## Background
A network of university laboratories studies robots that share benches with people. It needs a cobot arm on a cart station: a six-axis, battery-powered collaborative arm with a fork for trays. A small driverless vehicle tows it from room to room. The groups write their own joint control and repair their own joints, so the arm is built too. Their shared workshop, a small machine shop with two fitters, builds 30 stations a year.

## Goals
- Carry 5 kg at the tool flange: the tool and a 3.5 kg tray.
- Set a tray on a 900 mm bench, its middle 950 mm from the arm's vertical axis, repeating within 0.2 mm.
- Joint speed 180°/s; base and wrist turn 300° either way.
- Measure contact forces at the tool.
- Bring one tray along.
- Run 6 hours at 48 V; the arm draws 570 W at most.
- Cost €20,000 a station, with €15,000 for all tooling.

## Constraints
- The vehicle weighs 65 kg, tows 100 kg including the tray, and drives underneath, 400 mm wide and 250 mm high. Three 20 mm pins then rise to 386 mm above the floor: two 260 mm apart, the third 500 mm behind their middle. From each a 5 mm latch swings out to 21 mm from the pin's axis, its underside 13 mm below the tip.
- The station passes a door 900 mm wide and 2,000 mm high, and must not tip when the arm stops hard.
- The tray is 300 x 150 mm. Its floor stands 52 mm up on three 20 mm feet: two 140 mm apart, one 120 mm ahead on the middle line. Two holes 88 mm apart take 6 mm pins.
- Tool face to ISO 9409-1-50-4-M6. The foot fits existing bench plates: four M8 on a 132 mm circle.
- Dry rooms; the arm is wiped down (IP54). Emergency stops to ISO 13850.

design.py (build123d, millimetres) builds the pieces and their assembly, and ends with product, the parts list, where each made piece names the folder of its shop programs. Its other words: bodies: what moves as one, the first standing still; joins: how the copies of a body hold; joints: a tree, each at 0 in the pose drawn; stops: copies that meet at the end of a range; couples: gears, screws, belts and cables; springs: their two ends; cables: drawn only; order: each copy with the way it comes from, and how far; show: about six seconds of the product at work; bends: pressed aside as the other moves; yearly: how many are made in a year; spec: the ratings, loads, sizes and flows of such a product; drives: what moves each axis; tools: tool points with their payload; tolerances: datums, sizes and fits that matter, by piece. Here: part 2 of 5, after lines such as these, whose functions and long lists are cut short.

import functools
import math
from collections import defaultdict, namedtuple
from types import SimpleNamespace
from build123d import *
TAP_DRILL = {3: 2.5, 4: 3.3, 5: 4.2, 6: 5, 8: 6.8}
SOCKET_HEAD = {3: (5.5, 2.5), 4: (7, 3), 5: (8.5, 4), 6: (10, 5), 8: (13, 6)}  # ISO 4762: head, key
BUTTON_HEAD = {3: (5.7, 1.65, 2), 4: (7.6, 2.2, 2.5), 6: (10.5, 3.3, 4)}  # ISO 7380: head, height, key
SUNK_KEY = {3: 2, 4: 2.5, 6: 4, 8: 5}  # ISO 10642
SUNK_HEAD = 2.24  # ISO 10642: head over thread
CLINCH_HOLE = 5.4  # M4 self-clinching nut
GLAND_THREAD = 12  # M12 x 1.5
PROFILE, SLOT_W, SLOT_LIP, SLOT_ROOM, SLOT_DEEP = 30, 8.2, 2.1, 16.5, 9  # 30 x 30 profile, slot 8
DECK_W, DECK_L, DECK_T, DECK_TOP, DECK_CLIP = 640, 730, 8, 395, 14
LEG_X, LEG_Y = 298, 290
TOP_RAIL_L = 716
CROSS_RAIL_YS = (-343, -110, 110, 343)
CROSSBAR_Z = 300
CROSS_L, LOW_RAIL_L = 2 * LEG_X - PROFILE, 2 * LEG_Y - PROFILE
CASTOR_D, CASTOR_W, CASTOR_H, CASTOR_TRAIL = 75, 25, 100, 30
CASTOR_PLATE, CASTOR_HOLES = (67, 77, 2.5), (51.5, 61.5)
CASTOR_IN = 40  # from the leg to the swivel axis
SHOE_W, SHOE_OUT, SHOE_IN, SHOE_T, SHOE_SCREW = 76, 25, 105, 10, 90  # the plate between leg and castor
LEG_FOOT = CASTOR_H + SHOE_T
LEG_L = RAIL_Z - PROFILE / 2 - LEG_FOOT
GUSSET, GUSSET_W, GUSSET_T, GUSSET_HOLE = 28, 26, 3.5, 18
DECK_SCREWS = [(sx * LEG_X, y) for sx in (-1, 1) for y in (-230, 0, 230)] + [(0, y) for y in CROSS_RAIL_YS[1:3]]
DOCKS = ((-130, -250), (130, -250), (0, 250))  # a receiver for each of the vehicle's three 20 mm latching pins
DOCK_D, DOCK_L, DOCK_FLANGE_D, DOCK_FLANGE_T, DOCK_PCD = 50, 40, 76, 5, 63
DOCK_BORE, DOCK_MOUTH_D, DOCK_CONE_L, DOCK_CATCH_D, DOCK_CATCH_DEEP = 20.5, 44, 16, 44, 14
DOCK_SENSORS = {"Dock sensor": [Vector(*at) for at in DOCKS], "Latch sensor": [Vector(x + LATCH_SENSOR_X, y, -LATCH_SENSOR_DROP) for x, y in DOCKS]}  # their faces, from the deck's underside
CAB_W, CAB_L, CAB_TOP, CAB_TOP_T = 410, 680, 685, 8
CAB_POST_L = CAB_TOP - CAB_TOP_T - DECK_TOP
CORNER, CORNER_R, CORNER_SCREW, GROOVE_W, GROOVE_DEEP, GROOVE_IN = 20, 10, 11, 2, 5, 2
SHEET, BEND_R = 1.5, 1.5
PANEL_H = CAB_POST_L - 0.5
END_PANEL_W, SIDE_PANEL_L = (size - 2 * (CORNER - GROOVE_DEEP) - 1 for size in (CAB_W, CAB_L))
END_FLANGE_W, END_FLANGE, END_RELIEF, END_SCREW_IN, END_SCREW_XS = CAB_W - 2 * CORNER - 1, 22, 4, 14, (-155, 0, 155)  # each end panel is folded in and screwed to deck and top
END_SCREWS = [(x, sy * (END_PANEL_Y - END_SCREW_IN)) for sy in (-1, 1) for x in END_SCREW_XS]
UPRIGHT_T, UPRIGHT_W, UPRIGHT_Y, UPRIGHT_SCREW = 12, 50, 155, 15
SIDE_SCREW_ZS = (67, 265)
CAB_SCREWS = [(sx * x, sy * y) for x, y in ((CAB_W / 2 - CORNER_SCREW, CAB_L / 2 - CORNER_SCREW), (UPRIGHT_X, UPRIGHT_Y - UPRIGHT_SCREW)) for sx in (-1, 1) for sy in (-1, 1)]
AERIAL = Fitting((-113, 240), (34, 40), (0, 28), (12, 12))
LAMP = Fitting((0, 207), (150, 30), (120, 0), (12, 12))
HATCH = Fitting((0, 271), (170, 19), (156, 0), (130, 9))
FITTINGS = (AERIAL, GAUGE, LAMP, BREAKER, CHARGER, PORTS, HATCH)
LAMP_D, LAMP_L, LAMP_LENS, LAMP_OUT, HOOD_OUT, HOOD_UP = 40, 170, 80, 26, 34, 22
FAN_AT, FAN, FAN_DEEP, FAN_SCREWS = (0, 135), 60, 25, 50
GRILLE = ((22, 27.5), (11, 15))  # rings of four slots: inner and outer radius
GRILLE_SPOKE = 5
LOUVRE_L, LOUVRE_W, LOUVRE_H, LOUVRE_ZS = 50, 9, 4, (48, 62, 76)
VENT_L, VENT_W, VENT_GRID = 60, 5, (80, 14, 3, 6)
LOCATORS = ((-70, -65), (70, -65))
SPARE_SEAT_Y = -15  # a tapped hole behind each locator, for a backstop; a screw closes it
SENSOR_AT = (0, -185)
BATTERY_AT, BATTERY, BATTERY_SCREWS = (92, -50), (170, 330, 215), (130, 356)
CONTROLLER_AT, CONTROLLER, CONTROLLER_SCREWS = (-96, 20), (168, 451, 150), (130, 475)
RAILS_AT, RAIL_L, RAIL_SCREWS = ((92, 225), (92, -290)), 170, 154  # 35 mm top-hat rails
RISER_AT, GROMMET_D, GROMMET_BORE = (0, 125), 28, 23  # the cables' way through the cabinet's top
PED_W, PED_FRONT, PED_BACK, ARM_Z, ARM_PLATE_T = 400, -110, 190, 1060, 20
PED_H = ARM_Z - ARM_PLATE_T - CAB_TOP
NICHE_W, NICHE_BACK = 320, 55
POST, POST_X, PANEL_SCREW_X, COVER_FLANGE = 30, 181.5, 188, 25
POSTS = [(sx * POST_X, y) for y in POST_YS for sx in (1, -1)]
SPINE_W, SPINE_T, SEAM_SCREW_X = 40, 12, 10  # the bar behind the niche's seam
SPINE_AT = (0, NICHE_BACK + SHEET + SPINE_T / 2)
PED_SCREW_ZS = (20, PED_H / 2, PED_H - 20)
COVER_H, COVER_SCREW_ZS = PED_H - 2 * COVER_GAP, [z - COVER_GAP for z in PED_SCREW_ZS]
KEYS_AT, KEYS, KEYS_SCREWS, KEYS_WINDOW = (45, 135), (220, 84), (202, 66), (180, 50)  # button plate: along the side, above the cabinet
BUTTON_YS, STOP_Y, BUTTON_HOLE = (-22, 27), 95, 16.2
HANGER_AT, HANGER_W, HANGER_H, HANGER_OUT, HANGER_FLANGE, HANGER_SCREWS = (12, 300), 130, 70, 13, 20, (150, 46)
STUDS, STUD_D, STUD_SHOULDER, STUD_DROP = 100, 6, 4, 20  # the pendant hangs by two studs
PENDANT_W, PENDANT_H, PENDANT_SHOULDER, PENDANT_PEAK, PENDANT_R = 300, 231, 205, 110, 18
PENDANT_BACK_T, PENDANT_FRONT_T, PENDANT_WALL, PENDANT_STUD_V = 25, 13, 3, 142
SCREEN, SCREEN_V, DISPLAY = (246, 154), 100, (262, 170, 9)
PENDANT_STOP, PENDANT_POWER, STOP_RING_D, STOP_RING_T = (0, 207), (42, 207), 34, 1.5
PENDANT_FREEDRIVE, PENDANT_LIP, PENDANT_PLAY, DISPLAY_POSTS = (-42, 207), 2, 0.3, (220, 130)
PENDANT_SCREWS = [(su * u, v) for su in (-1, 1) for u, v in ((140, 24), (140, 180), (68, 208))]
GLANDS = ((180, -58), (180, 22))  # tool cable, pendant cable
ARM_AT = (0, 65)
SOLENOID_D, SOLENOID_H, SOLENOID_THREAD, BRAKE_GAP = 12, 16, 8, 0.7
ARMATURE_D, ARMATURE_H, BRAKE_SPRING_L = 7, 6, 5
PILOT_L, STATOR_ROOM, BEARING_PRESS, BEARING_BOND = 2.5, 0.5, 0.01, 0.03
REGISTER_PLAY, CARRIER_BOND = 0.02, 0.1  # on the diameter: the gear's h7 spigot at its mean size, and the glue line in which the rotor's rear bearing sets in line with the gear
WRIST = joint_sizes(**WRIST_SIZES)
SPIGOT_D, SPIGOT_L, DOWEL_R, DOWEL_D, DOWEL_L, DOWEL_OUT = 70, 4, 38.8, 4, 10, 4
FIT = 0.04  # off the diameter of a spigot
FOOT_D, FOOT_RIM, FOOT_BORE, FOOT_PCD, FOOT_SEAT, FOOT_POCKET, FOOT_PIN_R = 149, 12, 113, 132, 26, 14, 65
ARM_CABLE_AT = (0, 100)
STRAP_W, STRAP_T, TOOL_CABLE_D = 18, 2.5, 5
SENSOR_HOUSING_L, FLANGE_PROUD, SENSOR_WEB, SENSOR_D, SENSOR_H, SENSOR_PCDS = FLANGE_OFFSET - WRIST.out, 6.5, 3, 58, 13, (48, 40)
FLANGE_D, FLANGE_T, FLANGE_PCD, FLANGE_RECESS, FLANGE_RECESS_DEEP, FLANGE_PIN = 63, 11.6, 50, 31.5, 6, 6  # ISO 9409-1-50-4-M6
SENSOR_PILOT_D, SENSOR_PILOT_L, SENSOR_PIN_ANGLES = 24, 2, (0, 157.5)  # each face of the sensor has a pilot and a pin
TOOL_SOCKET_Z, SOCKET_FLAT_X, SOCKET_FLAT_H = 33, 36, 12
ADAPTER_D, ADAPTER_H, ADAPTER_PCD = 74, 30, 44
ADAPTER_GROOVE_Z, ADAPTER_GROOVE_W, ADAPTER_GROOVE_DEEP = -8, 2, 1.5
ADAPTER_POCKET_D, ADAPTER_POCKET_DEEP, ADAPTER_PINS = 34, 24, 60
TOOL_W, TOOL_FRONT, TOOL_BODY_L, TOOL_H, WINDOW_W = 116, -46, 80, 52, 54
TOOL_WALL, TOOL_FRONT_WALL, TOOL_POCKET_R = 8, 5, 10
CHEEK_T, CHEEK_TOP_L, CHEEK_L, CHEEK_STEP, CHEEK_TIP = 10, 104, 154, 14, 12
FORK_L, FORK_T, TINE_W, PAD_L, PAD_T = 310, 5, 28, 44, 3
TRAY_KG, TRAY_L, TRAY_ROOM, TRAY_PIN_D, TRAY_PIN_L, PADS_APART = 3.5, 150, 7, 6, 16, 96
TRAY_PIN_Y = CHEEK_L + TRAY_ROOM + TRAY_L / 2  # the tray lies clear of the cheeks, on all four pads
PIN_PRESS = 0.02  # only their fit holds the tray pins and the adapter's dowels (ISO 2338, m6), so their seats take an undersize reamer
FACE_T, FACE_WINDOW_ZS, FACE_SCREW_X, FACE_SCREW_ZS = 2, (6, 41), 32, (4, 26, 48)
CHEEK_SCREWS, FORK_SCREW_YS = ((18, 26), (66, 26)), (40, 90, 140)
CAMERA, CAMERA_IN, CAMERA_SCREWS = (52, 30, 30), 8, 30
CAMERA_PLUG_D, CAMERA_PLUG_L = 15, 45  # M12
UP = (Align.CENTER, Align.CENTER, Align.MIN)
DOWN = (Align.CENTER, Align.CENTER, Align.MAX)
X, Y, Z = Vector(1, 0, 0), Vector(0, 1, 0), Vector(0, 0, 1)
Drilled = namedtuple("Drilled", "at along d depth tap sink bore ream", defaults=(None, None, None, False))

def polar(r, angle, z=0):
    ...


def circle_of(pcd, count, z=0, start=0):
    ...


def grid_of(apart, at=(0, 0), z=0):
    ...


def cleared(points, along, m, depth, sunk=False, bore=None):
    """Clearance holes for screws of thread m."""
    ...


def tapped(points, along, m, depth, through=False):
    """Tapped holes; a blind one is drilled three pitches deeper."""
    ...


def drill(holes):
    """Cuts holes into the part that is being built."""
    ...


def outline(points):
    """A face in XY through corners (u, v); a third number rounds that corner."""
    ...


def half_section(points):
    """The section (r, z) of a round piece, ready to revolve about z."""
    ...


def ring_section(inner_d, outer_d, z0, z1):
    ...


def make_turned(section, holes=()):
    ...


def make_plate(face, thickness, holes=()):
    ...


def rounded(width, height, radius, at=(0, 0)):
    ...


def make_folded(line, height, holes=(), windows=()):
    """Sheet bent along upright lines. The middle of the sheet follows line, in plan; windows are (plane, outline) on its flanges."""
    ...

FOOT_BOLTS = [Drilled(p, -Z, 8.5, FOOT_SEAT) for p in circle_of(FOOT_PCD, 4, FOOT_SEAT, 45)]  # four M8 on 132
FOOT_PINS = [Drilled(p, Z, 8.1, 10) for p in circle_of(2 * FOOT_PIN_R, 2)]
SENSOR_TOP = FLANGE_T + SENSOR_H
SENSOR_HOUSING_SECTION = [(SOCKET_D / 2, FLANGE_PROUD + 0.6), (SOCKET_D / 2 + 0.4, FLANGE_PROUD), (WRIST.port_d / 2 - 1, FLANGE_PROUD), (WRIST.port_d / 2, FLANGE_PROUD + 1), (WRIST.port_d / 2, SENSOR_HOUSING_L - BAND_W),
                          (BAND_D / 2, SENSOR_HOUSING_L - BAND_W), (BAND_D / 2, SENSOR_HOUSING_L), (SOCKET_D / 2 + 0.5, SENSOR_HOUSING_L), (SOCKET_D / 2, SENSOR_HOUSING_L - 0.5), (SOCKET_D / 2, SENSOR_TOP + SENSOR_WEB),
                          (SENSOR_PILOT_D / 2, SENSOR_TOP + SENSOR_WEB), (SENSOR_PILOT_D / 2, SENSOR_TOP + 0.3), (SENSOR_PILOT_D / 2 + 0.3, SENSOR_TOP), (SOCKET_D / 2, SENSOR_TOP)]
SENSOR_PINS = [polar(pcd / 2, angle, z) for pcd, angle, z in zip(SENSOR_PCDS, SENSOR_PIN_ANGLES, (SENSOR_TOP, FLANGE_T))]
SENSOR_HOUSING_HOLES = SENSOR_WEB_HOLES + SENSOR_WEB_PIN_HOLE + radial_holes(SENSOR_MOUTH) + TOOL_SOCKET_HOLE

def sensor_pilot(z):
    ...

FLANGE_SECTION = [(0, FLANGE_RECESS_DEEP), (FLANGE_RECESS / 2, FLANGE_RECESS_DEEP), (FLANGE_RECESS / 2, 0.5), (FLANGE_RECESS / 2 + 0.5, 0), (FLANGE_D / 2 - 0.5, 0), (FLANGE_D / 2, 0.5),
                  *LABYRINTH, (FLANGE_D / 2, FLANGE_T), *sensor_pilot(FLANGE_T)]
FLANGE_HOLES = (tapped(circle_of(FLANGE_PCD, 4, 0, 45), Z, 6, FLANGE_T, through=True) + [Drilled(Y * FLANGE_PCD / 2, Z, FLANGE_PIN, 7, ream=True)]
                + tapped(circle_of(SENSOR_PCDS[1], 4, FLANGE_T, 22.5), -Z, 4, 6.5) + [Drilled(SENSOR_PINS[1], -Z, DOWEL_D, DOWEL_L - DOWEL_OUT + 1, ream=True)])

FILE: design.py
def make_sensor_housing():
    with BuildPart() as housing:
        revolve(half_section(SENSOR_HOUSING_SECTION), Axis.Z)
        with Locations((SOCKET_FLAT_X, 0, TOOL_SOCKET_Z)):  # the flat on which the tool socket seats
            Box(WRIST.port_d, WRIST.port_d, SOCKET_FLAT_H, align=(Align.MIN, Align.CENTER, Align.CENTER), mode=Mode.SUBTRACT)
        drill(SENSOR_HOUSING_HOLES)
    return housing.part


def make_tool_flange():
    return make_turned(FLANGE_SECTION, FLANGE_HOLES)


# ================================================================ fork tool: z = 0 is the tool flange, the tines point along +y
ADAPTER_GROOVE = [(r, ADAPTER_GROOVE_Z + side * ADAPTER_GROOVE_W / 2) for side in (-1, 1) for r in (ADAPTER_D / 2, ADAPTER_D / 2 - ADAPTER_GROOVE_DEEP)[::-side]]
ADAPTER_SECTION = [(0, ADAPTER_POCKET_DEEP - ADAPTER_H), (ADAPTER_POCKET_D / 2, ADAPTER_POCKET_DEEP - ADAPTER_H), (ADAPTER_POCKET_D / 2, -ADAPTER_H), (ADAPTER_D / 2 - 2, -ADAPTER_H),
                   (ADAPTER_D / 2, 2 - ADAPTER_H), *ADAPTER_GROOVE, (ADAPTER_D / 2, -2), (ADAPTER_D / 2 - 2, 0), ((FLANGE_RECESS - FIT) / 2, 0), ((FLANGE_RECESS - FIT) / 2, 3.5), ((FLANGE_RECESS - FIT) / 2 - 0.5, 4), (0, 4)]
ADAPTER_SCREW_HOLES = cleared(circle_of(FLANGE_PCD, 4, -ADAPTER_H, 45), Z, 6, ADAPTER_H, bore=(11, ADAPTER_H - 8))
ADAPTER_PIN_SEATS = [Drilled(p, Z, DOWEL_D - PIN_PRESS, DOWEL_L - DOWEL_OUT + 1, ream=True) for p in circle_of(ADAPTER_PINS, 2, -ADAPTER_H)]
ADAPTER_HOLES = ADAPTER_SCREW_HOLES + ADAPTER_PIN_SEATS + tapped(circle_of(ADAPTER_PCD, 4, -ADAPTER_H), Z, 5, 10) + [Drilled(Y * FLANGE_PCD / 2, -Z, FLANGE_PIN + 0.1, 7)]
# Body, cheeks and camera stand on the fork's top face, with y = 0 at the front
TOOL_BODY_W = TOOL_W - 2 * CHEEK_T
TOOL_ROOF_HOLES = cleared([p - Y * TOOL_FRONT for p in circle_of(ADAPTER_PCD, 4, TOOL_H - TOOL_WALL)], Z, 5, TOOL_WALL)
TOOL_PIN_HOLES = [Drilled(p - Y * TOOL_FRONT, -Z, DOWEL_D + 0.03, TOOL_WALL, ream=True) for p in circle_of(ADAPTER_PINS, 2, TOOL_H)]
FACE_SCREWS = [(sx * x, z) for sx in (-1, 1) for x, z in zip((FACE_SCREW_X, (TOOL_W - CHEEK_T) / 2, FACE_SCREW_X), FACE_SCREW_ZS)]
TOOL_FACE_THREADS = [h for x, z in FACE_SCREWS if abs(x) == FACE_SCREW_X for h in tapped([(x, 0, z)], Y, 3, TOOL_FRONT_WALL + 1, through=z < TOOL_H - TOOL_WALL)]
TOOL_SIDE_THREADS = [h for sx in (-1, 1) for h in tapped([(sx * TOOL_BODY_W / 2, y, z) for y, z in CHEEK_SCREWS], -X * sx, 4, TOOL_WALL, through=True)]
FORK_SCREWS = [(sx * x, y) for sx in (-1, 1) for x, y in (((TOOL_BODY_W - TOOL_WALL) / 2, FORK_SCREW_YS[0]), *(((TOOL_W - CHEEK_T) / 2, y) for y in FORK_SCREW_YS[1:]))]
TOOL_BASE_THREADS = tapped([(x, y, 0) for x, y in FORK_SCREWS if y < TOOL_BODY_L], Z, 4, 8)
CHEEK_OUTLINE = [(0, 0), (CHEEK_L, 0), (CHEEK_L, CHEEK_TIP), (CHEEK_TOP_L, TOOL_H - CHEEK_STEP), (CHEEK_TOP_L, TOOL_H), (0, TOOL_H)]
CHEEK_SIDE_HOLES = cleared([(y, z, CHEEK_T) for y, z in CHEEK_SCREWS], -Z, 4, CHEEK_T)
CHEEK_HOLES = CHEEK_SIDE_HOLES + tapped([(y, 0, CHEEK_T / 2) for y in FORK_SCREW_YS[1:]], Y, 4, 8) + tapped([(0, FACE_SCREW_ZS[1], CHEEK_T / 2)], X, 3, 6)
FORK_OUTLINE = [(-TOOL_W / 2, 0), (TOOL_W / 2, 0), (TOOL_W / 2, FORK_L, 6), (TOOL_W / 2 - TINE_W, FORK_L, 6), (TOOL_W / 2 - TINE_W, CHEEK_TOP_L, 15), (TINE_W - TOOL_W / 2, CHEEK_TOP_L, 15), (TINE_W - TOOL_W / 2, FORK_L, 6), (-TOOL_W / 2, FORK_L, 6)]
FORK_SCREW_HOLES = cleared([(x, y, 0) for x, y in FORK_SCREWS], Z, 4, FORK_T, sunk=True)
TINE_XS = (-(TOOL_W - TINE_W) / 2, (TOOL_W - TINE_W) / 2)
TRAY_PIN_SEATS = [Drilled(Vector(x, TRAY_PIN_Y, FORK_T), -Z, TRAY_PIN_D - PIN_PRESS, FORK_T, ream=True) for x in TINE_XS]
FACE_HOLES = cleared([(x, z, FACE_T) for x, z in FACE_SCREWS], -Z, 3, FACE_T)
CAMERA_HOLES = cleared(grid_of((CAMERA_SCREWS, 0), (0, CAMERA_IN + CAMERA[1] / 2)), Z, 3, FORK_T, sunk=True)


def make_tool_adapter():
    return make_turned(ADAPTER_SECTION, ADAPTER_HOLES)


def make_tool_body():
    with BuildPart() as body:
        Box(TOOL_BODY_W, TOOL_BODY_L, TOOL_H, align=(Align.CENTER, Align.MIN, Align.MIN))
        Box(WINDOW_W, TOOL_BODY_L, TOOL_H - TOOL_WALL, align=(Align.CENTER, Align.MIN, Align.MIN), mode=Mode.SUBTRACT)  # the camera's window
        inside = TOOL_BODY_W / 2 - TOOL_WALL
        pocket = [(-inside, TOOL_FRONT_WALL, TOOL_POCKET_R), (inside, TOOL_FRONT_WALL, TOOL_POCKET_R), (inside, TOOL_BODY_L), (-inside, TOOL_BODY_L)]
        extrude(outline(pocket), amount=TOOL_H - TOOL_WALL, dir=Z, mode=Mode.SUBTRACT)
        drill(TOOL_ROOF_HOLES + TOOL_PIN_HOLES + TOOL_FACE_THREADS + TOOL_SIDE_THREADS + TOOL_BASE_THREADS)
    return body.part


def make_cheek():
    return make_plate(outline(CHEEK_OUTLINE), CHEEK_T, CHEEK_HOLES)


def make_fork():
    return make_plate(outline(FORK_OUTLINE), FORK_T, FORK_SCREW_HOLES + CAMERA_HOLES + TRAY_PIN_SEATS)


def make_face_plate():
    low, high = FACE_WINDOW_ZS
    with BuildPart() as plate:
        extrude(outline(rounded(TOOL_W, TOOL_H + FORK_T, 1, (0, (TOOL_H - FORK_T) / 2))), amount=FACE_T, dir=Z)
        extrude(outline(rounded(WINDOW_W, high - low, 1, (0, (low + high) / 2))), amount=FACE_T, dir=Z, mode=Mode.SUBTRACT)
        drill(FACE_HOLES)
    return plate.part


PAD_OUTLINE = rounded(TINE_W - 4, PAD_L, 4)


def make_pad():
    return make_plate(outline(PAD_OUTLINE), PAD_T)


# ================================================================ stand
@functools.cache
def profile_face():
    edge, lip, floor = PROFILE / 2, PROFILE / 2 - SLOT_LIP, PROFILE / 2 - SLOT_DEEP
    flank = [(edge, SLOT_W / 2), (lip, SLOT_W / 2), (lip, SLOT_ROOM / 2), (lip - 2.6, SLOT_ROOM / 2), (floor, SLOT_ROOM / 2 - (lip - 2.6 - floor))]
    with BuildSketch() as section:
        RectangleRounded(PROFILE, PROFILE, 2)
        with PolarLocations(0, 4):
            Polygon(*flank, *[(u, -v) for u, v in flank[::-1]], align=None, mode=Mode.SUBTRACT)
        Circle(TAP_DRILL[8] / 2, mode=Mode.SUBTRACT)
    return section.face()


def end_threads(length, m, depth, at=(0, 0)):
    return tapped([(*at, 0)], Z, m, depth) + tapped([(*at, length)], -Z, m, depth)


def through_profile(zs, side):
    """Holes for the M8 screws that draw another profile's end against this one; the heads sink to the slot's floor."""
    return cleared([side * (PROFILE / 2) + Z * z for z in zs], -side, 8, PROFILE, bore=(14, SLOT_DEEP))


LEG_CROSS_HOLE = through_profile([CROSSBAR_Z - LEG_FOOT], X)
LEG_HOLES = end_threads(LEG_L, 8, 22) + LEG_CROSS_HOLE
TOP_RAIL_LEG_HOLES = through_profile([TOP_RAIL_L / 2 + sy * LEG_Y for sy in (-1, 1)], Y)
TOP_RAIL_CROSS_HOLES = through_profile([TOP_RAIL_L / 2 + y for y in CROSS_RAIL_YS], X)
CROSS_RAIL_HOLES = end_threads(CROSS_L, 8, 22)


def make_leg():
    return make_plate(profile_face(), LEG_L, LEG_HOLES)


def make_top_rail():
    return make_plate(profile_face(), TOP_RAIL_L, TOP_RAIL_LEG_HOLES + TOP_RAIL_CROSS_HOLES)


def make_cross_rail():
    return make_plate(profile_face(), CROSS_L, CROSS_RAIL_HOLES)


def make_low_rail():
    return make_plate(profile_face(), LOW_RAIL_L)


SHOE_OUTLINE = rounded(SHOE_W, SHOE_OUT + SHOE_IN, 3, (0, (SHOE_IN - SHOE_OUT) / 2))
SHOE_LEG_HOLE, SHOE_RAIL_HOLE = cleared([(0, 0, 0)], Z, 8, SHOE_T, sunk=True), cleared([(0, SHOE_SCREW, 0)], Z, 6, SHOE_T, sunk=True)
SHOE_HOLES = SHOE_LEG_HOLE + SHOE_RAIL_HOLE + tapped(grid_of(CASTOR_HOLES, (0, CASTOR_IN)), Z, 8, SHOE_T, through=True)

DECK_OUTLINE = [(sx * (DECK_W / 2 - dx), sy * (DECK_L / 2 - dy)) for sx, sy in ((1, 1), (-1, 1), (-1, -1), (1, -1)) for dx, dy in ((0, DECK_CLIP), (DECK_CLIP, 0))[::sx * sy]]
DECK_RAIL_HOLES = cleared([(x, y, DECK_T) for x, y in DECK_SCREWS], -Z, 6, DECK_T, sunk=True)
DECK_POST_HOLES = cleared([(x, y, 0) for x, y in CAB_SCREWS], Z, 6, DECK_T, sunk=True)
DOCK_HOLES = cleared(circle_of(DOCK_PCD, 3, -DOCK_FLANGE_T, 90), Z, 6, DOCK_FLANGE_T)
DECK_THREADS = (grid_of(BATTERY_SCREWS, BATTERY_AT, DECK_T) + grid_of(CONTROLLER_SCREWS, CONTROLLER_AT, DECK_T) + [p for at in RAILS_AT for p in grid_of((RAIL_SCREWS, 0), at, DECK_T)]
                + [hole.at + Vector(*at, DOCK_FLANGE_T + DECK_T) for at in DOCKS for hole in DOCK_HOLES])
DECK_SENSOR_THREADS = [Drilled(Vector(p.X, p.Y, DECK_T), -Z, 7, DECK_T, tap=(8, DECK_T)) for faces in DOCK_SENSORS.values() for p in faces]  # M8 x 1
DECK_PANEL_HOLES = cleared([(x, y, 0) for x, y in END_SCREWS], Z, 4, DECK_T, sunk=True)
DECK_HOLES = DECK_RAIL_HOLES + DECK_POST_HOLES + DECK_PANEL_HOLES + tapped(DECK_THREADS, -Z, 6, DECK_T, through=True) + DECK_SENSOR_THREADS
DOCK_SECTION = [(DOCK_CATCH_D / 2, 0), (DOCK_CATCH_D / 2, -DOCK_CATCH_DEEP), (DOCK_BORE / 2, -DOCK_CATCH_DEEP), (DOCK_BORE / 2, DOCK_CONE_L - DOCK_L), (DOCK_MOUTH_D / 2, -DOCK_L),
                (DOCK_D / 2 - 1, -DOCK_L), (DOCK_D / 2, 1 - DOCK_L), (DOCK_D / 2, -DOCK_FLANGE_T), (DOCK_FLANGE_D / 2, -DOCK_FLANGE_T), (DOCK_FLANGE_D / 2, 0)]


def make_castor_shoe():
    return make_plate(outline(SHOE_OUTLINE), SHOE_T, SHOE_HOLES)


def make_deck():
    return make_plate(outline(DECK_OUTLINE), DECK_T, DECK_HOLES)


def make_docking_receiver():
    """The castors have no brakes: the vehicle holds the stand while the arm works. The cone finds a pin that is 11 mm off, the bore holds it sideways,
    and the pin's latch opens over the ledge behind the bore, so that the vehicle's weight holds the stand down."""
    return make_turned(DOCK_SECTION, DOCK_HOLES)


# ================================================================ cabinet
@functools.cache
def corner_face():
    """Corner post: the rounded corner lies at the origin; a groove takes the end panel, and the side panel lies in an open rebate."""
    with BuildSketch() as section:
        add(outline([(0, 0, CORNER_R), (CORNER, 0), (CORNER, CORNER, 1), (0, CORNER)]))
        with Locations((CORNER - GROOVE_DEEP, GROOVE_IN)):
            Rectangle(GROOVE_DEEP, GROOVE_W, align=Align.MIN, mode=Mode.SUBTRACT)
        with Locations((0, CORNER - GROOVE_DEEP)):
            Rectangle(GROOVE_IN + GROOVE_W, GROOVE_DEEP, align=Align.MIN, mode=Mode.SUBTRACT)
    return section.face()


CORNER_HOLES = end_threads(CAB_POST_L, 6, 14, (CORNER_SCREW, CORNER_SCREW))
UPRIGHT_HOLES = end_threads(CAB_POST_L, 6, 14, (0, -UPRIGHT_SCREW)) + tapped([(UPRIGHT_T / 2, UPRIGHT_SCREW, z) for z in SIDE_SCREW_ZS], -X, 4, UPRIGHT_T, through=True)


def make_bar(width, depth, length, holes):
    with BuildPart() as bar:
        Box(width, depth, length, align=UP)
        drill(holes)
    return bar.part


def make_corner_post():
    return make_plate(corner_face(), CAB_POST_L, CORNER_HOLES)


def make_upright():
    return make_bar(UPRIGHT_T, UPRIGHT_W, CAB_POST_L, UPRIGHT_HOLES)


def panel_outline(width, height=PANEL_H):
    return outline(rounded(width, height, 1, (0, height / 2)))


SIDE_PANEL_HOLES = cleared([(sy * (UPRIGHT_Y + UPRIGHT_SCREW), z, SHEET) for sy in (-1, 1) for z in SIDE_SCREW_ZS], -Z, 4, SHEET)
FAN_HOLES = cleared(grid_of((FAN_SCREWS, FAN_SCREWS), FAN_AT, SHEET), -Z, 4, SHEET)


def make_side_panel():
    return make_plate(panel_outline(SIDE_PANEL_L), SHEET, SIDE_PANEL_HOLES)


def fitting_holes(fitting):
    if fitting is HATCH:
        return [Drilled(p, Z, CLINCH_HOLE, SHEET) for p in grid_of(fitting.screws, fitting.at)]
    return cleared(grid_of(fitting.screws, fitting.at), Z, 3, SHEET)


def grille_slot(inner, outer):
    """One of the four slots of a ring of the fan's grille."""
    with BuildSketch() as slot:
        Circle(outer)
        Circle(inner, mode=Mode.SUBTRACT)
        with Locations((GRILLE_SPOKE / 2, GRILLE_SPOKE / 2)):
            Rectangle(outer, outer, align=Align.MIN, mode=Mode.INTERSECT)
        fillet(slot.vertices(), 1)
    return slot.face()


def louvre_hood(z):
    """Open along its lower side in the flat; it stands out from level z."""
    l, w = LOUVRE_L / 2, LOUVRE_W / 2
    a, b, c, d, e, f = (-l, -w, z), (l, -w, z), (l, w, z), (-l, w, z), (LOUVRE_H - l, -w, z + LOUVRE_H), (l - LOUVRE_H, -w, z + LOUVRE_H)
    return Solid(Shell([Face(Wire.make_polygon(p)) for p in ((a, d, c, b), (a, b, f, e), (b, c, f), (c, d, e, f), (d, a, e))])).fix()


END_LINE = [(SHEET / 2, -END_FLANGE), (SHEET / 2, SHEET / 2), (CAB_POST_L - SHEET / 2, SHEET / 2), (CAB_POST_L - SHEET / 2, -END_FLANGE)]  # up, outward
END_NUT_HOLES = [Drilled(Vector(x, y, -END_SCREW_IN), way, CLINCH_HOLE, SHEET) for y, way in ((SHEET, -Y), (CAB_POST_L - SHEET, Y)) for x in END_SCREW_XS]


def make_end_panel():
    """Its sides stand in the corner posts' grooves; between the posts, its lower and upper edges are folded inward."""
    with BuildPart() as panel:
        with BuildSketch(Plane.YZ):
            with BuildLine():
                FilletPolyline(*END_LINE, radius=BEND_R + SHEET / 2)
            trace(line_width=SHEET)
        extrude(amount=END_FLANGE_W / 2, both=True)
        with Locations((0, CAB_POST_L / 2)):
            Box(END_PANEL_W, CAB_POST_L - 2 * END_RELIEF, SHEET, align=UP)
        drill(END_NUT_HOLES)
    return panel.part


def make_front_panel():
    with BuildPart() as panel:
        add(make_end_panel())
        for fitting in FITTINGS:
            extrude(outline(rounded(*fitting.opening, 1, fitting.at)), amount=SHEET, dir=Z, mode=Mode.SUBTRACT)
        for ring in GRILLE:
            extrude([Pos(*FAN_AT) * Rot(Z=90 * k) * grille_slot(*ring) for k in range(4)], amount=SHEET, dir=Z, mode=Mode.SUBTRACT)
        with Locations([(0, z) for z in LOUVRE_ZS]):
            add(louvre_hood(SHEET))
            add(louvre_hood(0), mode=Mode.SUBTRACT)
        drill(FAN_HOLES + [h for fitting in FITTINGS for h in fitting_holes(fitting)])
    return panel.part


def vent_slots(height):
    with BuildSketch() as slots:
        with Locations((0, 0.7 * height)):
            with GridLocations(*VENT_GRID):
                SlotOverall(VENT_L, VENT_W)
    return slots.sketch


def make_vented_panel(blank, height, holes=()):
    with BuildPart() as panel:
        add(blank)
        extrude(vent_slots(height), amount=SHEET, dir=Z, mode=Mode.SUBTRACT)
        if holes:
            drill(holes)
    return panel.part


def make_rear_panel():
    return make_vented_panel(make_end_panel(), CAB_POST_L)


HATCH_HOLES = cleared(grid_of(HATCH.screws, z=SHEET), -Z, 4, SHEET)
HOOD_L = LAMP.face[0] + 10
HOOD_LINE = [(SHEET / 2, -LAMP.face[1] / 2 - 2), (SHEET / 2, HOOD_UP), (HOOD_OUT, HOOD_UP)]
HOOD_HOLES = cleared([(0, 0, HOOD_L / 2 + u * LAMP.screws[0] / 2) for u in (-1, 1)], X, 3, SHEET) + [Drilled(Z * HOOD_L / 2, X, LAMP.opening[0] + 5, SHEET)]


def make_hatch():
    return make_plate(outline(rounded(*HATCH.face, 2)), SHEET, HATCH_HOLES)


def make_lamp_hood():
    return make_folded(HOOD_LINE, HOOD_L, HOOD_HOLES)


CAB_TOP_OUTLINE = rounded(CAB_W, CAB_L, CORNER_R)
CAB_TOP_POST_HOLES = cleared([(x, y, CAB_TOP_T) for x, y in CAB_SCREWS], -Z, 6, CAB_TOP_T, sunk=True)
CAB_TOP_PANEL_HOLES = cleared([(x, y, CAB_TOP_T) for x, y in END_SCREWS], -Z, 4, CAB_TOP_T, sunk=True)
CAB_TOP_PEDESTAL_HOLES = cleared([(x, y, 0) for x, y in POSTS], Z, 8, CAB_TOP_T, sunk=True)
CAB_TOP_SPINE_HOLE = cleared([(*SPINE_AT, 0)], Z, 6, CAB_TOP_T, sunk=True)
LOCATOR_HOLES = cleared([(x, y, 0) for x, y in LOCATORS], Z, 4, CAB_TOP_T)
SPARE_SEATS = tapped([(x, SPARE_SEAT_Y, CAB_TOP_T) for x, _ in LOCATORS], -Z, 4, CAB_TOP_T, through=True)
CAB_TOP_HOLES = (CAB_TOP_POST_HOLES + CAB_TOP_PANEL_HOLES + CAB_TOP_PEDESTAL_HOLES + CAB_TOP_SPINE_HOLE + LOCATOR_HOLES + SPARE_SEATS + [Drilled(Vector(*RISER_AT, 0), Z, GROMMET_D, CAB_TOP_T)]
                 + [Drilled(Vector(*SENSOR_AT, CAB_TOP_T), -Z, 7, CAB_TOP_T, tap=(8, CAB_TOP_T))])  # M8 x 1
LOCATOR_SECTION = [(0, 0), (13, 0), (13, 3), (8, 3), (8, 9), (4, 15), (0, 15)]
LOCATOR_THREAD = tapped([(0, 0, 0)], Z, 4, 9.5)

def make_cabinet_top():
    return make_plate(outline(CAB_TOP_OUTLINE), CAB_TOP_T, CAB_TOP_HOLES)


def make_tray_locator():
    return make_turned(LOCATOR_SECTION, LOCATOR_THREAD)


# ================================================================ pedestal: drawn for the right side, the left is the same upside down
POST_HOLES = end_threads(PED_H, 8, 22) + tapped([(PANEL_SCREW_X - POST_X, -POST / 2, z) for z in PED_SCREW_ZS], Y, 4, 8)
SPINE_HOLES = end_threads(PED_H, 6, 17) + tapped([(sx * SEAM_SCREW_X, -SPINE_T / 2, z) for sx in (-1, 1) for z in PED_SCREW_ZS], Y, 4, SPINE_T, through=True)
LINER_LINE = [(PED_W / 2, PED_FRONT + SHEET / 2), (NICHE_W / 2 + SHEET / 2, PED_FRONT + SHEET / 2), (NICHE_W / 2 + SHEET / 2, NICHE_BACK + SHEET / 2), (0.4, NICHE_BACK + SHEET / 2)]
LINER_HOLES = cleared([(x, y, z) for x, y in ((PANEL_SCREW_X, PED_FRONT), (SEAM_SCREW_X, NICHE_BACK)) for z in COVER_SCREW_ZS], Y, 4, SHEET)
COVER_LINE = [(x, y) for y, xs in ((PED_FRONT + 1.5 * SHEET, 1), (PED_BACK - 1.5 * SHEET, -1)) for x in (PED_W / 2 - COVER_FLANGE, PED_W / 2 - SHEET / 2)[::xs]]
COVER_HOLES = [h for y, way in ((PED_FRONT + SHEET, Y), (PED_BACK - SHEET, -Y)) for h in cleared([(PANEL_SCREW_X, y, z) for z in COVER_SCREW_ZS], way, 4, SHEET)]
SIDE = Plane((PED_W / 2, 0, 0), x_dir=Y, z_dir=X)  # the outside of the right cover
COVER_NUTS = [Drilled(SIDE.from_local_coords(p), X, CLINCH_HOLE, SHEET) for p in grid_of(KEYS_SCREWS, KEYS_AT, -SHEET) + grid_of(HANGER_SCREWS, HANGER_AT, -SHEET)]
COVER_WINDOWS = [(SIDE.offset(-SHEET / 2), rounded(*KEYS_WINDOW, 5, KEYS_AT))]
BACK_COVER_HOLES = cleared([(sx * PANEL_SCREW_X, z, SHEET) for sx in (-1, 1) for z in COVER_SCREW_ZS], -Z, 4, SHEET)
KEYS_SCREW_HOLES = cleared(grid_of(KEYS_SCREWS, z=SHEET), -Z, 4, SHEET)
KEYS_BUTTON_HOLES = [Drilled(Vector(y - KEYS_AT[0], 0, SHEET), -Z, BUTTON_HOLE, SHEET) for y in (*BUTTON_YS, STOP_Y)]
HANGER_LINE = [(x, sy * y) for sy in (-1, 1) for x, y in ((SHEET / 2, HANGER_W / 2 + HANGER_FLANGE), (SHEET / 2, HANGER_W / 2), (HANGER_OUT - SHEET / 2, HANGER_W / 2))[::-sy]]
HANGER_HOLES = cleared([(SHEET, p.X, p.Y) for p in grid_of(HANGER_SCREWS, (0, HANGER_H / 2))], -X, 4, SHEET)
STUD_SLOT = STUD_D + 0.4
HANGER_SLOTS = [(Plane((HANGER_OUT - SHEET / 2, su * STUDS / 2, HANGER_H - STUD_DROP - STUD_D / 2), x_dir=Y, z_dir=X),
                 [(-STUD_SLOT / 2, 0, 3), (STUD_SLOT / 2, 0, 3), (STUD_SLOT / 2, STUD_DROP - 2), (STUD_SLOT / 2 + 6, STUD_DROP + 4), (-STUD_SLOT / 2 - 6, STUD_DROP + 4), (-STUD_SLOT / 2, STUD_DROP - 2)]) for su in (-1, 1)]

ARM_PLATE_OUTLINE = rounded(PED_W, PED_BACK - PED_FRONT, 3, (0, (PED_FRONT + PED_BACK) / 2))
ARM_PLATE_POST_HOLES = cleared([(x, y, ARM_PLATE_T) for x, y in POSTS], -Z, 8, ARM_PLATE_T, sunk=True)
ARM_PLATE_SPINE_HOLE = cleared([(*SPINE_AT, ARM_PLATE_T)], -Z, 6, ARM_PLATE_T, sunk=True)
ARM_PLATE_PINS = [Drilled(Vector(*ARM_AT, ARM_PLATE_T) + h.at, -Z, 8, 13, ream=True) for h in FOOT_PINS]
ARM_PLATE_HOLES = (ARM_PLATE_POST_HOLES + ARM_PLATE_SPINE_HOLE + ARM_PLATE_PINS + [Drilled(Vector(*ARM_CABLE_AT, 0), Z, GROMMET_D, ARM_PLATE_T)]
                   + tapped([Vector(*ARM_AT, ARM_PLATE_T - FOOT_SEAT) + h.at for h in FOOT_BOLTS], -Z, 8, ARM_PLATE_T, through=True)
                   + [Drilled(Vector(x, y, ARM_PLATE_T), -Z, GLAND_THREAD - 1.5, ARM_PLATE_T, tap=(GLAND_THREAD, ARM_PLATE_T)) for x, y in GLANDS])


def make_pedestal_post():
    return make_bar(POST, POST, PED_H, POST_HOLES)


def make_spine():
    return make_bar(SPINE_W, SPINE_T, PED_H, SPINE_HOLES)


def make_niche_liner():
    return make_folded(LINER_LINE, COVER_H, LINER_HOLES)


def make_left_cover():
    return make_folded(COVER_LINE, COVER_H, COVER_HOLES)


def make_right_cover():
    return make_folded(COVER_LINE, COVER_H, COVER_HOLES + COVER_NUTS, COVER_WINDOWS)


def make_back_cover():
    return make_vented_panel(make_plate(panel_outline(PED_W, COVER_H), SHEET), COVER_H, BACK_COVER_HOLES)


def make_button_plate():
    return make_plate(outline(rounded(*KEYS, 3)), SHEET, KEYS_SCREW_HOLES + KEYS_BUTTON_HOLES)


def make_pendant_hanger():
    return make_folded(HANGER_LINE, HANGER_H, HANGER_HOLES, HANGER_SLOTS)


def make_arm_plate():
    return make_plate(outline(ARM_PLATE_OUTLINE), ARM_PLATE_T, ARM_PLATE_HOLES)


# ================================================================ pendant: z = 0 is its back, y = 0 its lower edge
PENDANT_T = PENDANT_BACK_T + PENDANT_FRONT_T
PENDANT_GLAND = Plane((35, 0, 15), x_dir=X, z_dir=-Y)
PENDANT_SCREW_HOLES = [Drilled(Vector(u, v, 0), Z, 3.4, PENDANT_BACK_T, bore=(6.4, PENDANT_BACK_T - 4)) for u, v in PENDANT_SCREWS]
PENDANT_BUTTON_HOLES = [Drilled(Vector(u, v, PENDANT_T), -Z, BUTTON_HOLE + 0.2, PENDANT_WALL) for u, v in (PENDANT_STOP, PENDANT_POWER)]


def pendant_face(inset=0):
    w = PENDANT_W / 2
    with BuildSketch() as face:
        add(outline([(-w, 0, PENDANT_R), (w, 0, PENDANT_R), (w, PENDANT_SHOULDER, PENDANT_R), (PENDANT_PEAK / 2, PENDANT_H, 150), (-PENDANT_PEAK / 2, PENDANT_H, 150), (-w, PENDANT_SHOULDER, PENDANT_R)]))
        if inset:
            offset(amount=-inset)
    return face.face()


def make_pendant_back():
    with BuildPart() as shell:
        extrude(pendant_face(), amount=PENDANT_BACK_T, dir=Z)
        chamfer(shell.faces().sort_by(Axis.Z)[0].edges(), 2)
        extrude(Pos(Z=PENDANT_WALL) * pendant_face(PENDANT_WALL), amount=PENDANT_BACK_T, dir=Z, mode=Mode.SUBTRACT)
        lip = pendant_face((PENDANT_WALL + PENDANT_PLAY) / 2) - pendant_face(PENDANT_WALL)  # it stands in the front's rebate
        extrude(Pos(Z=PENDANT_BACK_T) * lip, amount=PENDANT_LIP, dir=Z)
        with Locations(grid_of(DISPLAY_POSTS, (0, SCREEN_V), 1)):  # posts behind the display
            Cylinder(5, PENDANT_T - PENDANT_WALL - DISPLAY[2] - PENDANT_PLAY - 1, align=UP)
        with Locations([(u, v, 1) for u, v in PENDANT_SCREWS]):
            Cylinder(5.2, PENDANT_BACK_T - 1, align=UP)
        with Locations(grid_of((STUDS, 0), (0, PENDANT_STUD_V), 1)):  # bosses for the studs' inserts
            Cylinder(7, 10, align=UP)
        drill(PENDANT_SCREW_HOLES + [Drilled(p, Z, 6, 9) for p in grid_of((STUDS, 0), (0, PENDANT_STUD_V))]
              + [Drilled(PENDANT_GLAND.origin, Y, GLAND_THREAD + 0.4, PENDANT_WALL), Drilled(Vector(*PENDANT_FREEDRIVE), Z, BUTTON_HOLE + 0.2, PENDANT_WALL)])
    return shell.part


def make_pendant_front():
    with BuildPart() as shell:
        extrude(Pos(Z=PENDANT_BACK_T) * pendant_face(), amount=PENDANT_FRONT_T, dir=Z)
        chamfer(shell.faces().sort_by(Axis.Z)[-1].edges(), 3)
        extrude(Pos(Z=PENDANT_BACK_T) * pendant_face(PENDANT_WALL), amount=PENDANT_FRONT_T - PENDANT_WALL, dir=Z, mode=Mode.SUBTRACT)
        extrude(Pos(Z=PENDANT_BACK_T) * pendant_face((PENDANT_WALL - PENDANT_PLAY) / 2), amount=PENDANT_LIP + PENDANT_PLAY, dir=Z, mode=Mode.SUBTRACT)
        with Locations([(u, v, PENDANT_BACK_T) for u, v in PENDANT_SCREWS]):
            Cylinder(4, PENDANT_FRONT_T - 1, align=UP)
        extrude(Pos(Z=PENDANT_T) * outline(rounded(*SCREEN, 3, (0, SCREEN_V))), amount=PENDANT_WALL, dir=-Z, mode=Mode.SUBTRACT)
        drill(PENDANT_BUTTON_HOLES + [Drilled(Vector(u, v, PENDANT_BACK_T), Z, 2.3, 10) for u, v in PENDANT_SCREWS])
    return shell.part


# ================================================================ bought parts
def make_screw(head, key=0, top=0, d=0, length=0):
    with BuildPart() as screw:
        revolve(half_section([(0, -length), (0.39 * d, -length), (d / 2, 0.11 * d - length), *head]), Axis.Z)
        with BuildSketch(Plane.XY.offset(top)):
            RegularPolygon(key / 2, 6, major_radius=False)
        extrude(amount=-0.45 * d, mode=Mode.SUBTRACT)
    return screw.part


def make_socket_screw(d, length):
    head, key = SOCKET_HEAD[d]
    return make_screw([(d / 2, 0), (head / 2, 0), (head / 2, 0.9 * d), (0.45 * head, d), (0, d)], key, d, d, length)


def make_button_screw(d, length):
    head, high, key = BUTTON_HEAD[d]
    return make_screw([(d / 2, 0), (head / 2, 0), (head / 2, 0.15 * high), (0.44 * head, 0.55 * high), (0.26 * head, high), (0, high)], key, high, d, length)


def make_sunk_screw(d, length):
    return make_screw([(d / 2, (1 - SUNK_HEAD) * d / 2), (SUNK_HEAD * d / 2, 0), (0, 0)], SUNK_KEY[d], 0, d, length)


def make_hexagon(flats, high, bore=0, bore_deep=None, stud=None):
    """A nut, a bolt or a standoff: a hexagon on z = 0, with a hole from above or a stud (diameter, length) below."""
    with BuildPart() as part:
        with BuildSketch():
            RegularPolygon(flats / 2, 6, major_radius=False)
        extrude(amount=high)
        if stud:
            Cylinder(stud[0] / 2, stud[1], align=DOWN)
        if bore:
            drill([Drilled(Z * high, -Z, bore, bore_deep or high)])
    return part.part


def make_dowel(d, length):
    return make_turned([(0, 0), (d / 2 - 0.4, 0), (d / 2, 0.4), (d / 2, length - 0.4), (d / 2 - 0.4, length), (0, length)])


def make_hammer_nut():
    with BuildPart() as nut:
        revolve(half_section([(0, 0), (9, 0), (9, -1.4), (6.2, -4.2), (0, -4.2)]), Axis.Z)
        extrude(outline([(-3.9, -8, 3.8), (3.9, -8), (3.9, 8, 3.8), (-3.9, 8)]), amount=4.2, dir=-Z, mode=Mode.INTERSECT)
        Cylinder(3.9, 1.6, align=UP)
        Hole(3)
    return nut.part


def make_gusset():
    with BuildPart() as gusset:
        extrude(Plane.XZ * outline([(0, 0), (GUSSET, 0), (GUSSET, GUSSET_T), (GUSSET_T, GUSSET), (0, GUSSET)]), amount=GUSSET_W / 2, both=True)
        with Locations((GUSSET_T, 0, GUSSET_T)):
            Box(GUSSET, GUSSET_W - 6, GUSSET, align=(Align.MIN, Align.CENTER, Align.MIN), mode=Mode.SUBTRACT)
        drill(GUSSET_HOLES)
    return gusset.part


GUSSET_HOLES = cleared([(GUSSET_HOLE, 0, GUSSET_T)], -Z, 6, GUSSET_T) + cleared([(GUSSET_T, 0, GUSSET_HOLE)], -X, 6, GUSSET_T)


def make_end_cap():
    with BuildPart() as cap:
        extrude(outline(rounded(PROFILE, PROFILE, 2)), amount=3, dir=Z)
        Cylinder(TAP_DRILL[8] / 2 + 0.02, 8, align=DOWN)
    return cap.part


AXLE = Plane((-CASTOR_TRAIL, 0, CASTOR_D / 2 - CASTOR_H), x_dir=X, z_dir=Y)


def make_castor_plate():
    with BuildPart() as plate:
        extrude(outline(rounded(*CASTOR_PLATE[:2], 6)), amount=CASTOR_PLATE[2], dir=-Z)
        revolve(half_section([(0, -2), (18, -2), (23, -6.6), (5, -6.6), (5, -14.2), (7.4, -14.2), (4.8, -16.6), (0, -16.6)]), Axis.Z)  # upper ball race and king pin
        drill([Drilled(p, -Z, 8.2, CASTOR_PLATE[2]) for p in grid_of(CASTOR_HOLES)])
    return plate.part


def make_castor_fork():
    with BuildPart() as fork:
        with BuildSketch(Plane.YZ):  # a crown and two legs
            with Locations((0, -11.5 - CASTOR_H)):
                RectangleRounded(37, 2 * CASTOR_H, 6)
                RectangleRounded(32, 2 * CASTOR_H - 5, 3.5, mode=Mode.SUBTRACT)
        extrude(amount=CASTOR_D, both=True)
        extrude(Plane.XZ * outline([(25, -11), (25, -22), (-CASTOR_TRAIL + 2, -80, 10), (-CASTOR_TRAIL - 14, -64, 10), (-25, -22), (-25, -11)]), amount=CASTOR_D, both=True, mode=Mode.INTERSECT)
        revolve(half_section([(0, -11.6), (25, -11.6), (23, -7), (0, -7)]), Axis.Z)  # lower ball race
        Cylinder(5.1, 30, mode=Mode.SUBTRACT)
        with Locations(AXLE):
            Cylinder(4, 37)
        for side in (-1, 1):  # the axle's head and nut
            with BuildSketch(AXLE.offset(side * 18.5)):
                RegularPolygon(6.5, 6, major_radius=False)
            extrude(amount=side * 5)
    return fork.part


def make_castor_wheel():
    half = [(4.1, 15.8), (9, 15.8), (9, 6), (25, 6), (25, 11), (28.5, 11), (28.5, CASTOR_W / 2), (CASTOR_D / 2, CASTOR_W / 2, 6)]
    return make_turned(half + [(r, -z, *rest) for r, z, *rest in half[::-1]])


def make_gear_case(s):
    """Hollow strain wave unit; z = 0 is the flange's seat, the input end looks up."""
    body, low = (s.gear_body - REGISTER_PLAY) / 2, 1 - s.gear_out
    return make_turned([(s.gear_shaft / 2 + 0.45, s.gear_depth), (body - 0.8, s.gear_depth), (body, s.gear_depth - 0.8), (body, 0), (s.gear_od / 2, 0), (s.gear_od / 2, -s.gear_ft), (body, -s.gear_ft),
                        (body, low + 0.8), (body - 0.8, low), (s.output_d / 2 + 0.45, low), (s.output_d / 2 + 0.45, -2), (s.gear_shaft / 2 + 0.45, -2)], gear_screw_holes(s))


def gear_screw_holes(s):
    return cleared(circle_of(s.gear_pcd, s.gear_n, -s.gear_ft, 180 / s.gear_n), Z, s.gear_m, s.gear_ft)


def gear_output_threads(s):
    return [Drilled(p, Z, s.gear_m, 1.5 * s.gear_m) for p in circle_of(s.output_pcd, s.gear_n, -s.gear_out, 180 / s.gear_n)]


def gear_input_threads(s):
    return [Drilled(p, -Z, 3, 4.5) for p in circle_of(s.input_pcd, 6, s.input_z - s.seat_z)]


def make_gear_output(s):
    shaft, face = s.gear_shaft / 2, -s.gear_out
    return make_turned([(shaft + 0.45, -2.3), (s.output_d / 2, -2.3), (s.output_d / 2, face + 0.5), (s.output_d / 2 - 0.5, face), (shaft + 2.5, face), (shaft + 2.5, face + PILOT_L + 0.5), (shaft + 0.45, face + PILOT_L + 0.5)], gear_output_threads(s))


def make_gear_input(s):
    top = s.input_z - s.seat_z
    return make_turned([(s.gear_bore / 2, top), (s.input_d / 2, top), (s.input_d / 2, s.gear_depth + 0.4), (s.gear_shaft / 2, s.gear_depth + 0.4), (s.gear_shaft / 2, top - s.gear_l), (s.gear_bore / 2, top - s.gear_l)], gear_input_threads(s))


def stator_slots(s):
    inner, outer = s.gap_d / 2 + 2, s.stator_d / 2 - s.stator_rim - 1
    return [Rot(Z=20 * k) * outline([(inner, -0.08 * inner), (outer, -0.11 * outer), (outer, 0.11 * outer), (inner, 0.08 * inner)]) for k in range(18)]


def make_stator_stack(s):
    with BuildPart() as stack:
        revolve(half_section(ring_section(s.gap_d, s.stator_d, 0, s.stack)), Axis.Z)
        extrude(stator_slots(s), amount=s.stack, dir=Z, mode=Mode.SUBTRACT)
    return stack.part


def make_windings(s):
    inner, outer = s.gap_d / 2 + 1.3, s.stator_d / 2 - s.stator_rim
    with BuildPart() as windings:
        extrude(stator_slots(s), amount=s.stack, dir=Z)
        for z, way in ((0, -1), (s.stack, 1)):
            tall = way * s.winding
            revolve(half_section([(inner, z), (outer, z), (outer, z + 0.7 * tall), (outer - 1.3, z + tall), (inner + 1.3, z + tall), (inner, z + 0.7 * tall)]), Axis.Z)
            with Locations((0, 0, z + tall)):
                with PolarLocations((inner + outer) / 2, 18):  # between the coils
                    Box(outer - inner + 2, 1, 1.5 * s.winding, mode=Mode.SUBTRACT)
    return windings.part


def make_magnet_ring(s):
    outer = s.gap_d / 2 - 0.6
    with BuildPart() as rotor:
        revolve(half_section(ring_section(s.rotor_bore, 2 * outer, -2, s.stack + 2)), Axis.Z)
        with Locations((0, 0, -2)):
            with PolarLocations(outer, 20):  # between the magnets
                Box(outer - s.rotor_bore / 2, 0.5, s.stack + 4, align=UP, mode=Mode.SUBTRACT)
    return rotor.part


def make_circlip(s):
    inner = s.clip_groove / 2
    with BuildPart() as ring:
        with BuildSketch():
            with Locations((0, 0.2 * s.clip_b)):
                Circle(inner + 0.8 * s.clip_b)
            Rectangle(13, inner + s.clip_lug, align=(Align.CENTER, Align.MAX))  # lugs
            Circle(inner + s.clip_lug, mode=Mode.INTERSECT)
            Circle(inner, mode=Mode.SUBTRACT)
            Rectangle(4.5, 2 * inner, align=(Align.CENTER, Align.MAX), mode=Mode.SUBTRACT)
            with Locations([polar(inner + s.clip_lug / 2, -90 + side * math.degrees(4.3 / (inner + s.clip_lug / 2))) for side in (-1, 1)]):
                Circle(1, mode=Mode.SUBTRACT)  # for the pliers
        extrude(amount=s.clip_t)
    return ring.part


def bearing_rings(s, guide=False):
    bore, d = (s.guide_bore, s.guide_d) if guide else (s.journal, s.bearing_d)
    middle = (bore + d) / 2
    return ring_section(bore, middle - 0.1, 0, s.bearing_w), ring_section(middle + 0.1, d, 0, s.bearing_w)


# The brake solenoid stands on z = 0. It is drawn switched on, with its pin lifted out of the star.
def solenoid_section(s):
    nose, top = s.plate_z - s.carrier_z, s.brake_stroke + ARMATURE_H
    return [(s.pin_d / 2 + 0.03, nose), (SOLENOID_THREAD / 2, nose), (SOLENOID_THREAD / 2, 0), (SOLENOID_D / 2, 0), (SOLENOID_D / 2, SOLENOID_H), (0, SOLENOID_H), (0, top + BRAKE_SPRING_L),
            (2.2, top + BRAKE_SPRING_L), (2.2, top), (ARMATURE_D / 2 + 0.05, top), (ARMATURE_D / 2 + 0.05, 0), (s.pin_d / 2 + 0.03, 0)]


def brake_pin_section(s):
    tip = s.star_z + s.brake_stroke - s.carrier_z
    return [(0, tip), (s.pin_d / 2 - 0.3, tip), (s.pin_d / 2, tip + 0.3), (s.pin_d / 2, s.brake_stroke), (ARMATURE_D / 2, s.brake_stroke), (ARMATURE_D / 2, s.brake_stroke + ARMATURE_H), (0, s.brake_stroke + ARMATURE_H)]


FORCE_SENSOR_THREADS = [Drilled(p, -Z, 4, 6) for p in circle_of(SENSOR_PCDS[0], 4, SENSOR_TOP, 67.5)]
FORCE_SENSOR_HOLES = cleared(circle_of(SENSOR_PCDS[1], 4, SENSOR_TOP, 22.5), -Z, 4, SENSOR_H, bore=(7.5, SENSOR_H - 7))
FORCE_SENSOR_PIN_HOLES = [Drilled(SENSOR_PINS[0], -Z, DOWEL_D, DOWEL_L - DOWEL_OUT), Drilled(SENSOR_PINS[1], Z, DOWEL_D + 0.1, DOWEL_OUT + 1)]
FORCE_SENSOR_SECTION = [(0, FLANGE_T + SENSOR_PILOT_L + 0.5), (SENSOR_PILOT_D / 2, FLANGE_T + SENSOR_PILOT_L + 0.5), (SENSOR_PILOT_D / 2, FLANGE_T), (SENSOR_D / 2, FLANGE_T), (SENSOR_D / 2, SENSOR_TOP), *sensor_pilot(SENSOR_TOP)]
CAMERA_THREADS = [Drilled(p, Z, 3, 6) for p in grid_of((CAMERA_SCREWS, 0))]


def make_force_sensor():
    return make_turned(FORCE_SENSOR_SECTION, FORCE_SENSOR_THREADS + FORCE_SENSOR_HOLES + FORCE_SENSOR_PIN_HOLES)


def make_camera():
    with BuildPart() as camera:
        Box(*CAMERA, align=UP)
        with Locations(Plane((0, CAMERA[1] / 2, CAMERA[2] / 2), z_dir=Y)):  # its socket, with the cable's plug in
            Cylinder(CAMERA_PLUG_D / 2, CAMERA_PLUG_L, align=UP)
        drill(CAMERA_THREADS + [Drilled(Vector(0, -CAMERA[1] / 2, CAMERA[2] / 2), Y, 14, 1.5)])
    return camera.part


def make_strap(d, width=STRAP_W):
    """A strap round a tube and the cable beside it, on +x."""
    cable, r = d / 2 + TOOL_CABLE_D / 2, TOOL_CABLE_D / 2
    angle = math.degrees(math.acos((d / 2 - r) / cable))
    with BuildPart() as strap:
        for more, mode in ((STRAP_T, Mode.ADD), (0, Mode.SUBTRACT)):
            with BuildSketch():
                with BuildLine():
                    a, b = (polar(d / 2 + more, side * angle) for side in (1, -1))
                    c, e = (X * cable + polar(r + more, side * angle) for side in (1, -1))
                    ThreePointArc(a, -X * (d / 2 + more), b)
                    Line(b, e)
                    ThreePointArc(e, X * (cable + r + more), c)
                    Line(c, a)
                make_face()
            extrude(amount=width / 2, both=True, mode=mode)
    return strap.part


def fitting_threads(fitting):
    return [Drilled(p, Z, 3, 5.5) for p in grid_of(fitting.screws)] + ([Drilled(Z * 7, -Z, 6, 6)] if fitting is AERIAL else [])


def make_fitting(fitting, thick, behind=0, recesses=()):
    """A unit on the front panel: its face, what reaches through the panel, and recesses (middle, size, depth) in the face."""
    with BuildPart() as unit:
        extrude(outline(rounded(*fitting.face, 2)), amount=thick, dir=Z)
        chamfer(unit.faces().sort_by(Axis.Z)[-1].edges(), 1)
        if behind:
            Box(fitting.opening[0] - 1.5, fitting.opening[1] - 1.5, behind, align=DOWN)
        for at, size, deep in recesses:
            with Locations((*at, thick)):
                Box(*size, deep, align=DOWN, mode=Mode.SUBTRACT)
        drill(fitting_threads(fitting))
    return unit.part


def make_lamp_body():
    end = (LAMP_L - LAMP_LENS) / 2
    with BuildPart() as lamp:
        add(make_fitting(LAMP, 6.5, 6))
        for side in (-1, 1):
            add(make_turned([(0, 3), (15, 3), (15, 0), (LAMP_D / 2, 0), (LAMP_D / 2, end, 8), (0, end)]).moved(Plane((side * LAMP_LENS / 2, 0, LAMP_OUT + 1), z_dir=X * side).location))
            with Locations((side * (LAMP_LENS + end) / 2, 0, 6)):
                Box(end - 20, 20, 8, align=UP)
    return lamp.part


def make_lamp_lens():
    return make_turned([(0, -3), (15, -3), (15, 0), (LAMP_D / 2 - 0.5, 0), (LAMP_D / 2 - 0.5, LAMP_LENS), (15, LAMP_LENS), (15, LAMP_LENS + 3), (0, LAMP_LENS + 3)])


FAN_FRAME_HOLES = [Drilled(p, Z, 4.3, FAN_DEEP) for p in grid_of((FAN_SCREWS, FAN_SCREWS))]


def make_fan_frame():
    with BuildPart() as frame:
        extrude(outline(rounded(FAN, FAN, 5)), amount=FAN_DEEP, dir=Z)
        Hole(FAN / 2 - 1.5)
        Cylinder(15.5, 3, align=UP)
        with PolarLocations(22, 3, 45):  # struts
            Box(15, 3, 3, align=UP)
        drill(FAN_FRAME_HOLES)
    return frame.part


def make_fan_rotor():
    with BuildPart() as rotor:
        with Locations((0, 0, 3.2)):
            Cylinder(15.5, FAN_DEEP - 4.5, align=UP)
        with Locations((0, 0, 14)):
            with PolarLocations(20.5, 7):
                Box(13, 16, 1.2, rotation=(50, 0, 0))
    return rotor.part


def make_unit(size, screws, studs=()):
    """A box on a foot plate, with terminals on its lid."""
    with BuildPart() as unit:
        extrude(outline(rounded(*size[:2], 5)), amount=size[2], dir=Z)
        Box(screws[0] + 24, screws[1] + 22, 3, align=UP)
        with Locations([(x, y, size[2]) for x, y in studs]):
            Box(16, 16, TERMINAL_H, align=UP)
        drill(unit_holes(screws))
    return unit.part


def unit_holes(screws):
    return cleared(grid_of(screws, z=3), -Z, 6, 3)


TERMINAL_H, HAT_W, HAT_H = 12, 35, 7.5  # top-hat rail to EN 60715
BATTERY_TERMINALS = {"plus": (30, -120), "minus": (-60, -100)}
CONTROLLER_TERMINALS = {"plus": (60, -190), "minus": (20, -170), "data": (-20, -205), "sensor": (-20, -120), "arm": (0, 105), "tool": (0, 70), "pendant": (0, 140), "keys": (-40, 115), "auxiliary": (60, 190), "link": (20, 210),
                        "dock": (-60, -200)}
RAIL_HOLES = cleared(grid_of((RAIL_SCREWS, 0), z=1), -Z, 6, 1)
RAIL_MODULES = {"Converter": (0, -45, 40, 100), "Terminal strip": (0, 3, 48, 45), "Wireless link": (0, 48, 34, 85),
                "Fuse block": (1, -30, 54, 70), "Charge diode": (1, 13, 30, 70)}  # rail, place along it, width, height


def make_rail():
    half = [(HAT_W / 2 - 4, 0), (HAT_W / 2 - 4, HAT_H - 1), (HAT_W / 2, HAT_H - 1), (HAT_W / 2, HAT_H), (HAT_W / 2 - 5, HAT_H), (HAT_W / 2 - 5, 1)]
    with BuildPart() as rail:
        extrude(Plane.YZ * outline(half + [(-u, v) for u, v in half[::-1]]), amount=RAIL_L / 2, both=True)
        drill(RAIL_HOLES)
    return rail.part


def make_rail_module(width, height):
    """Two catches reach under the rail's edges."""
    half = [(HAT_W / 2, HAT_H), (HAT_W / 2, HAT_H - 1), (HAT_W / 2 - 0.6, HAT_H - 1), (HAT_W / 2 + 0.5, 3), (HAT_W / 2 + 2, 3), (HAT_W / 2 + 2, HAT_H), (40, HAT_H), (40, 0.6 * height), (25, 0.6 * height), (25, height)]
    with BuildPart() as module:
        extrude(Plane.YZ * outline(half + [(-u, v) for u, v in half[::-1]]), amount=width / 2, both=True)
    return module.part


def make_display():
    with BuildPart() as display:
        Box(*DISPLAY, align=DOWN)
        Box(SCREEN[0] - 2.5, SCREEN[1] - 2.5, PENDANT_WALL - 1, align=UP)  # glass
        with Locations((0, -25, -DISPLAY[2])):  # its computer
            Box(150, 90, 15, align=DOWN)
    return display.part
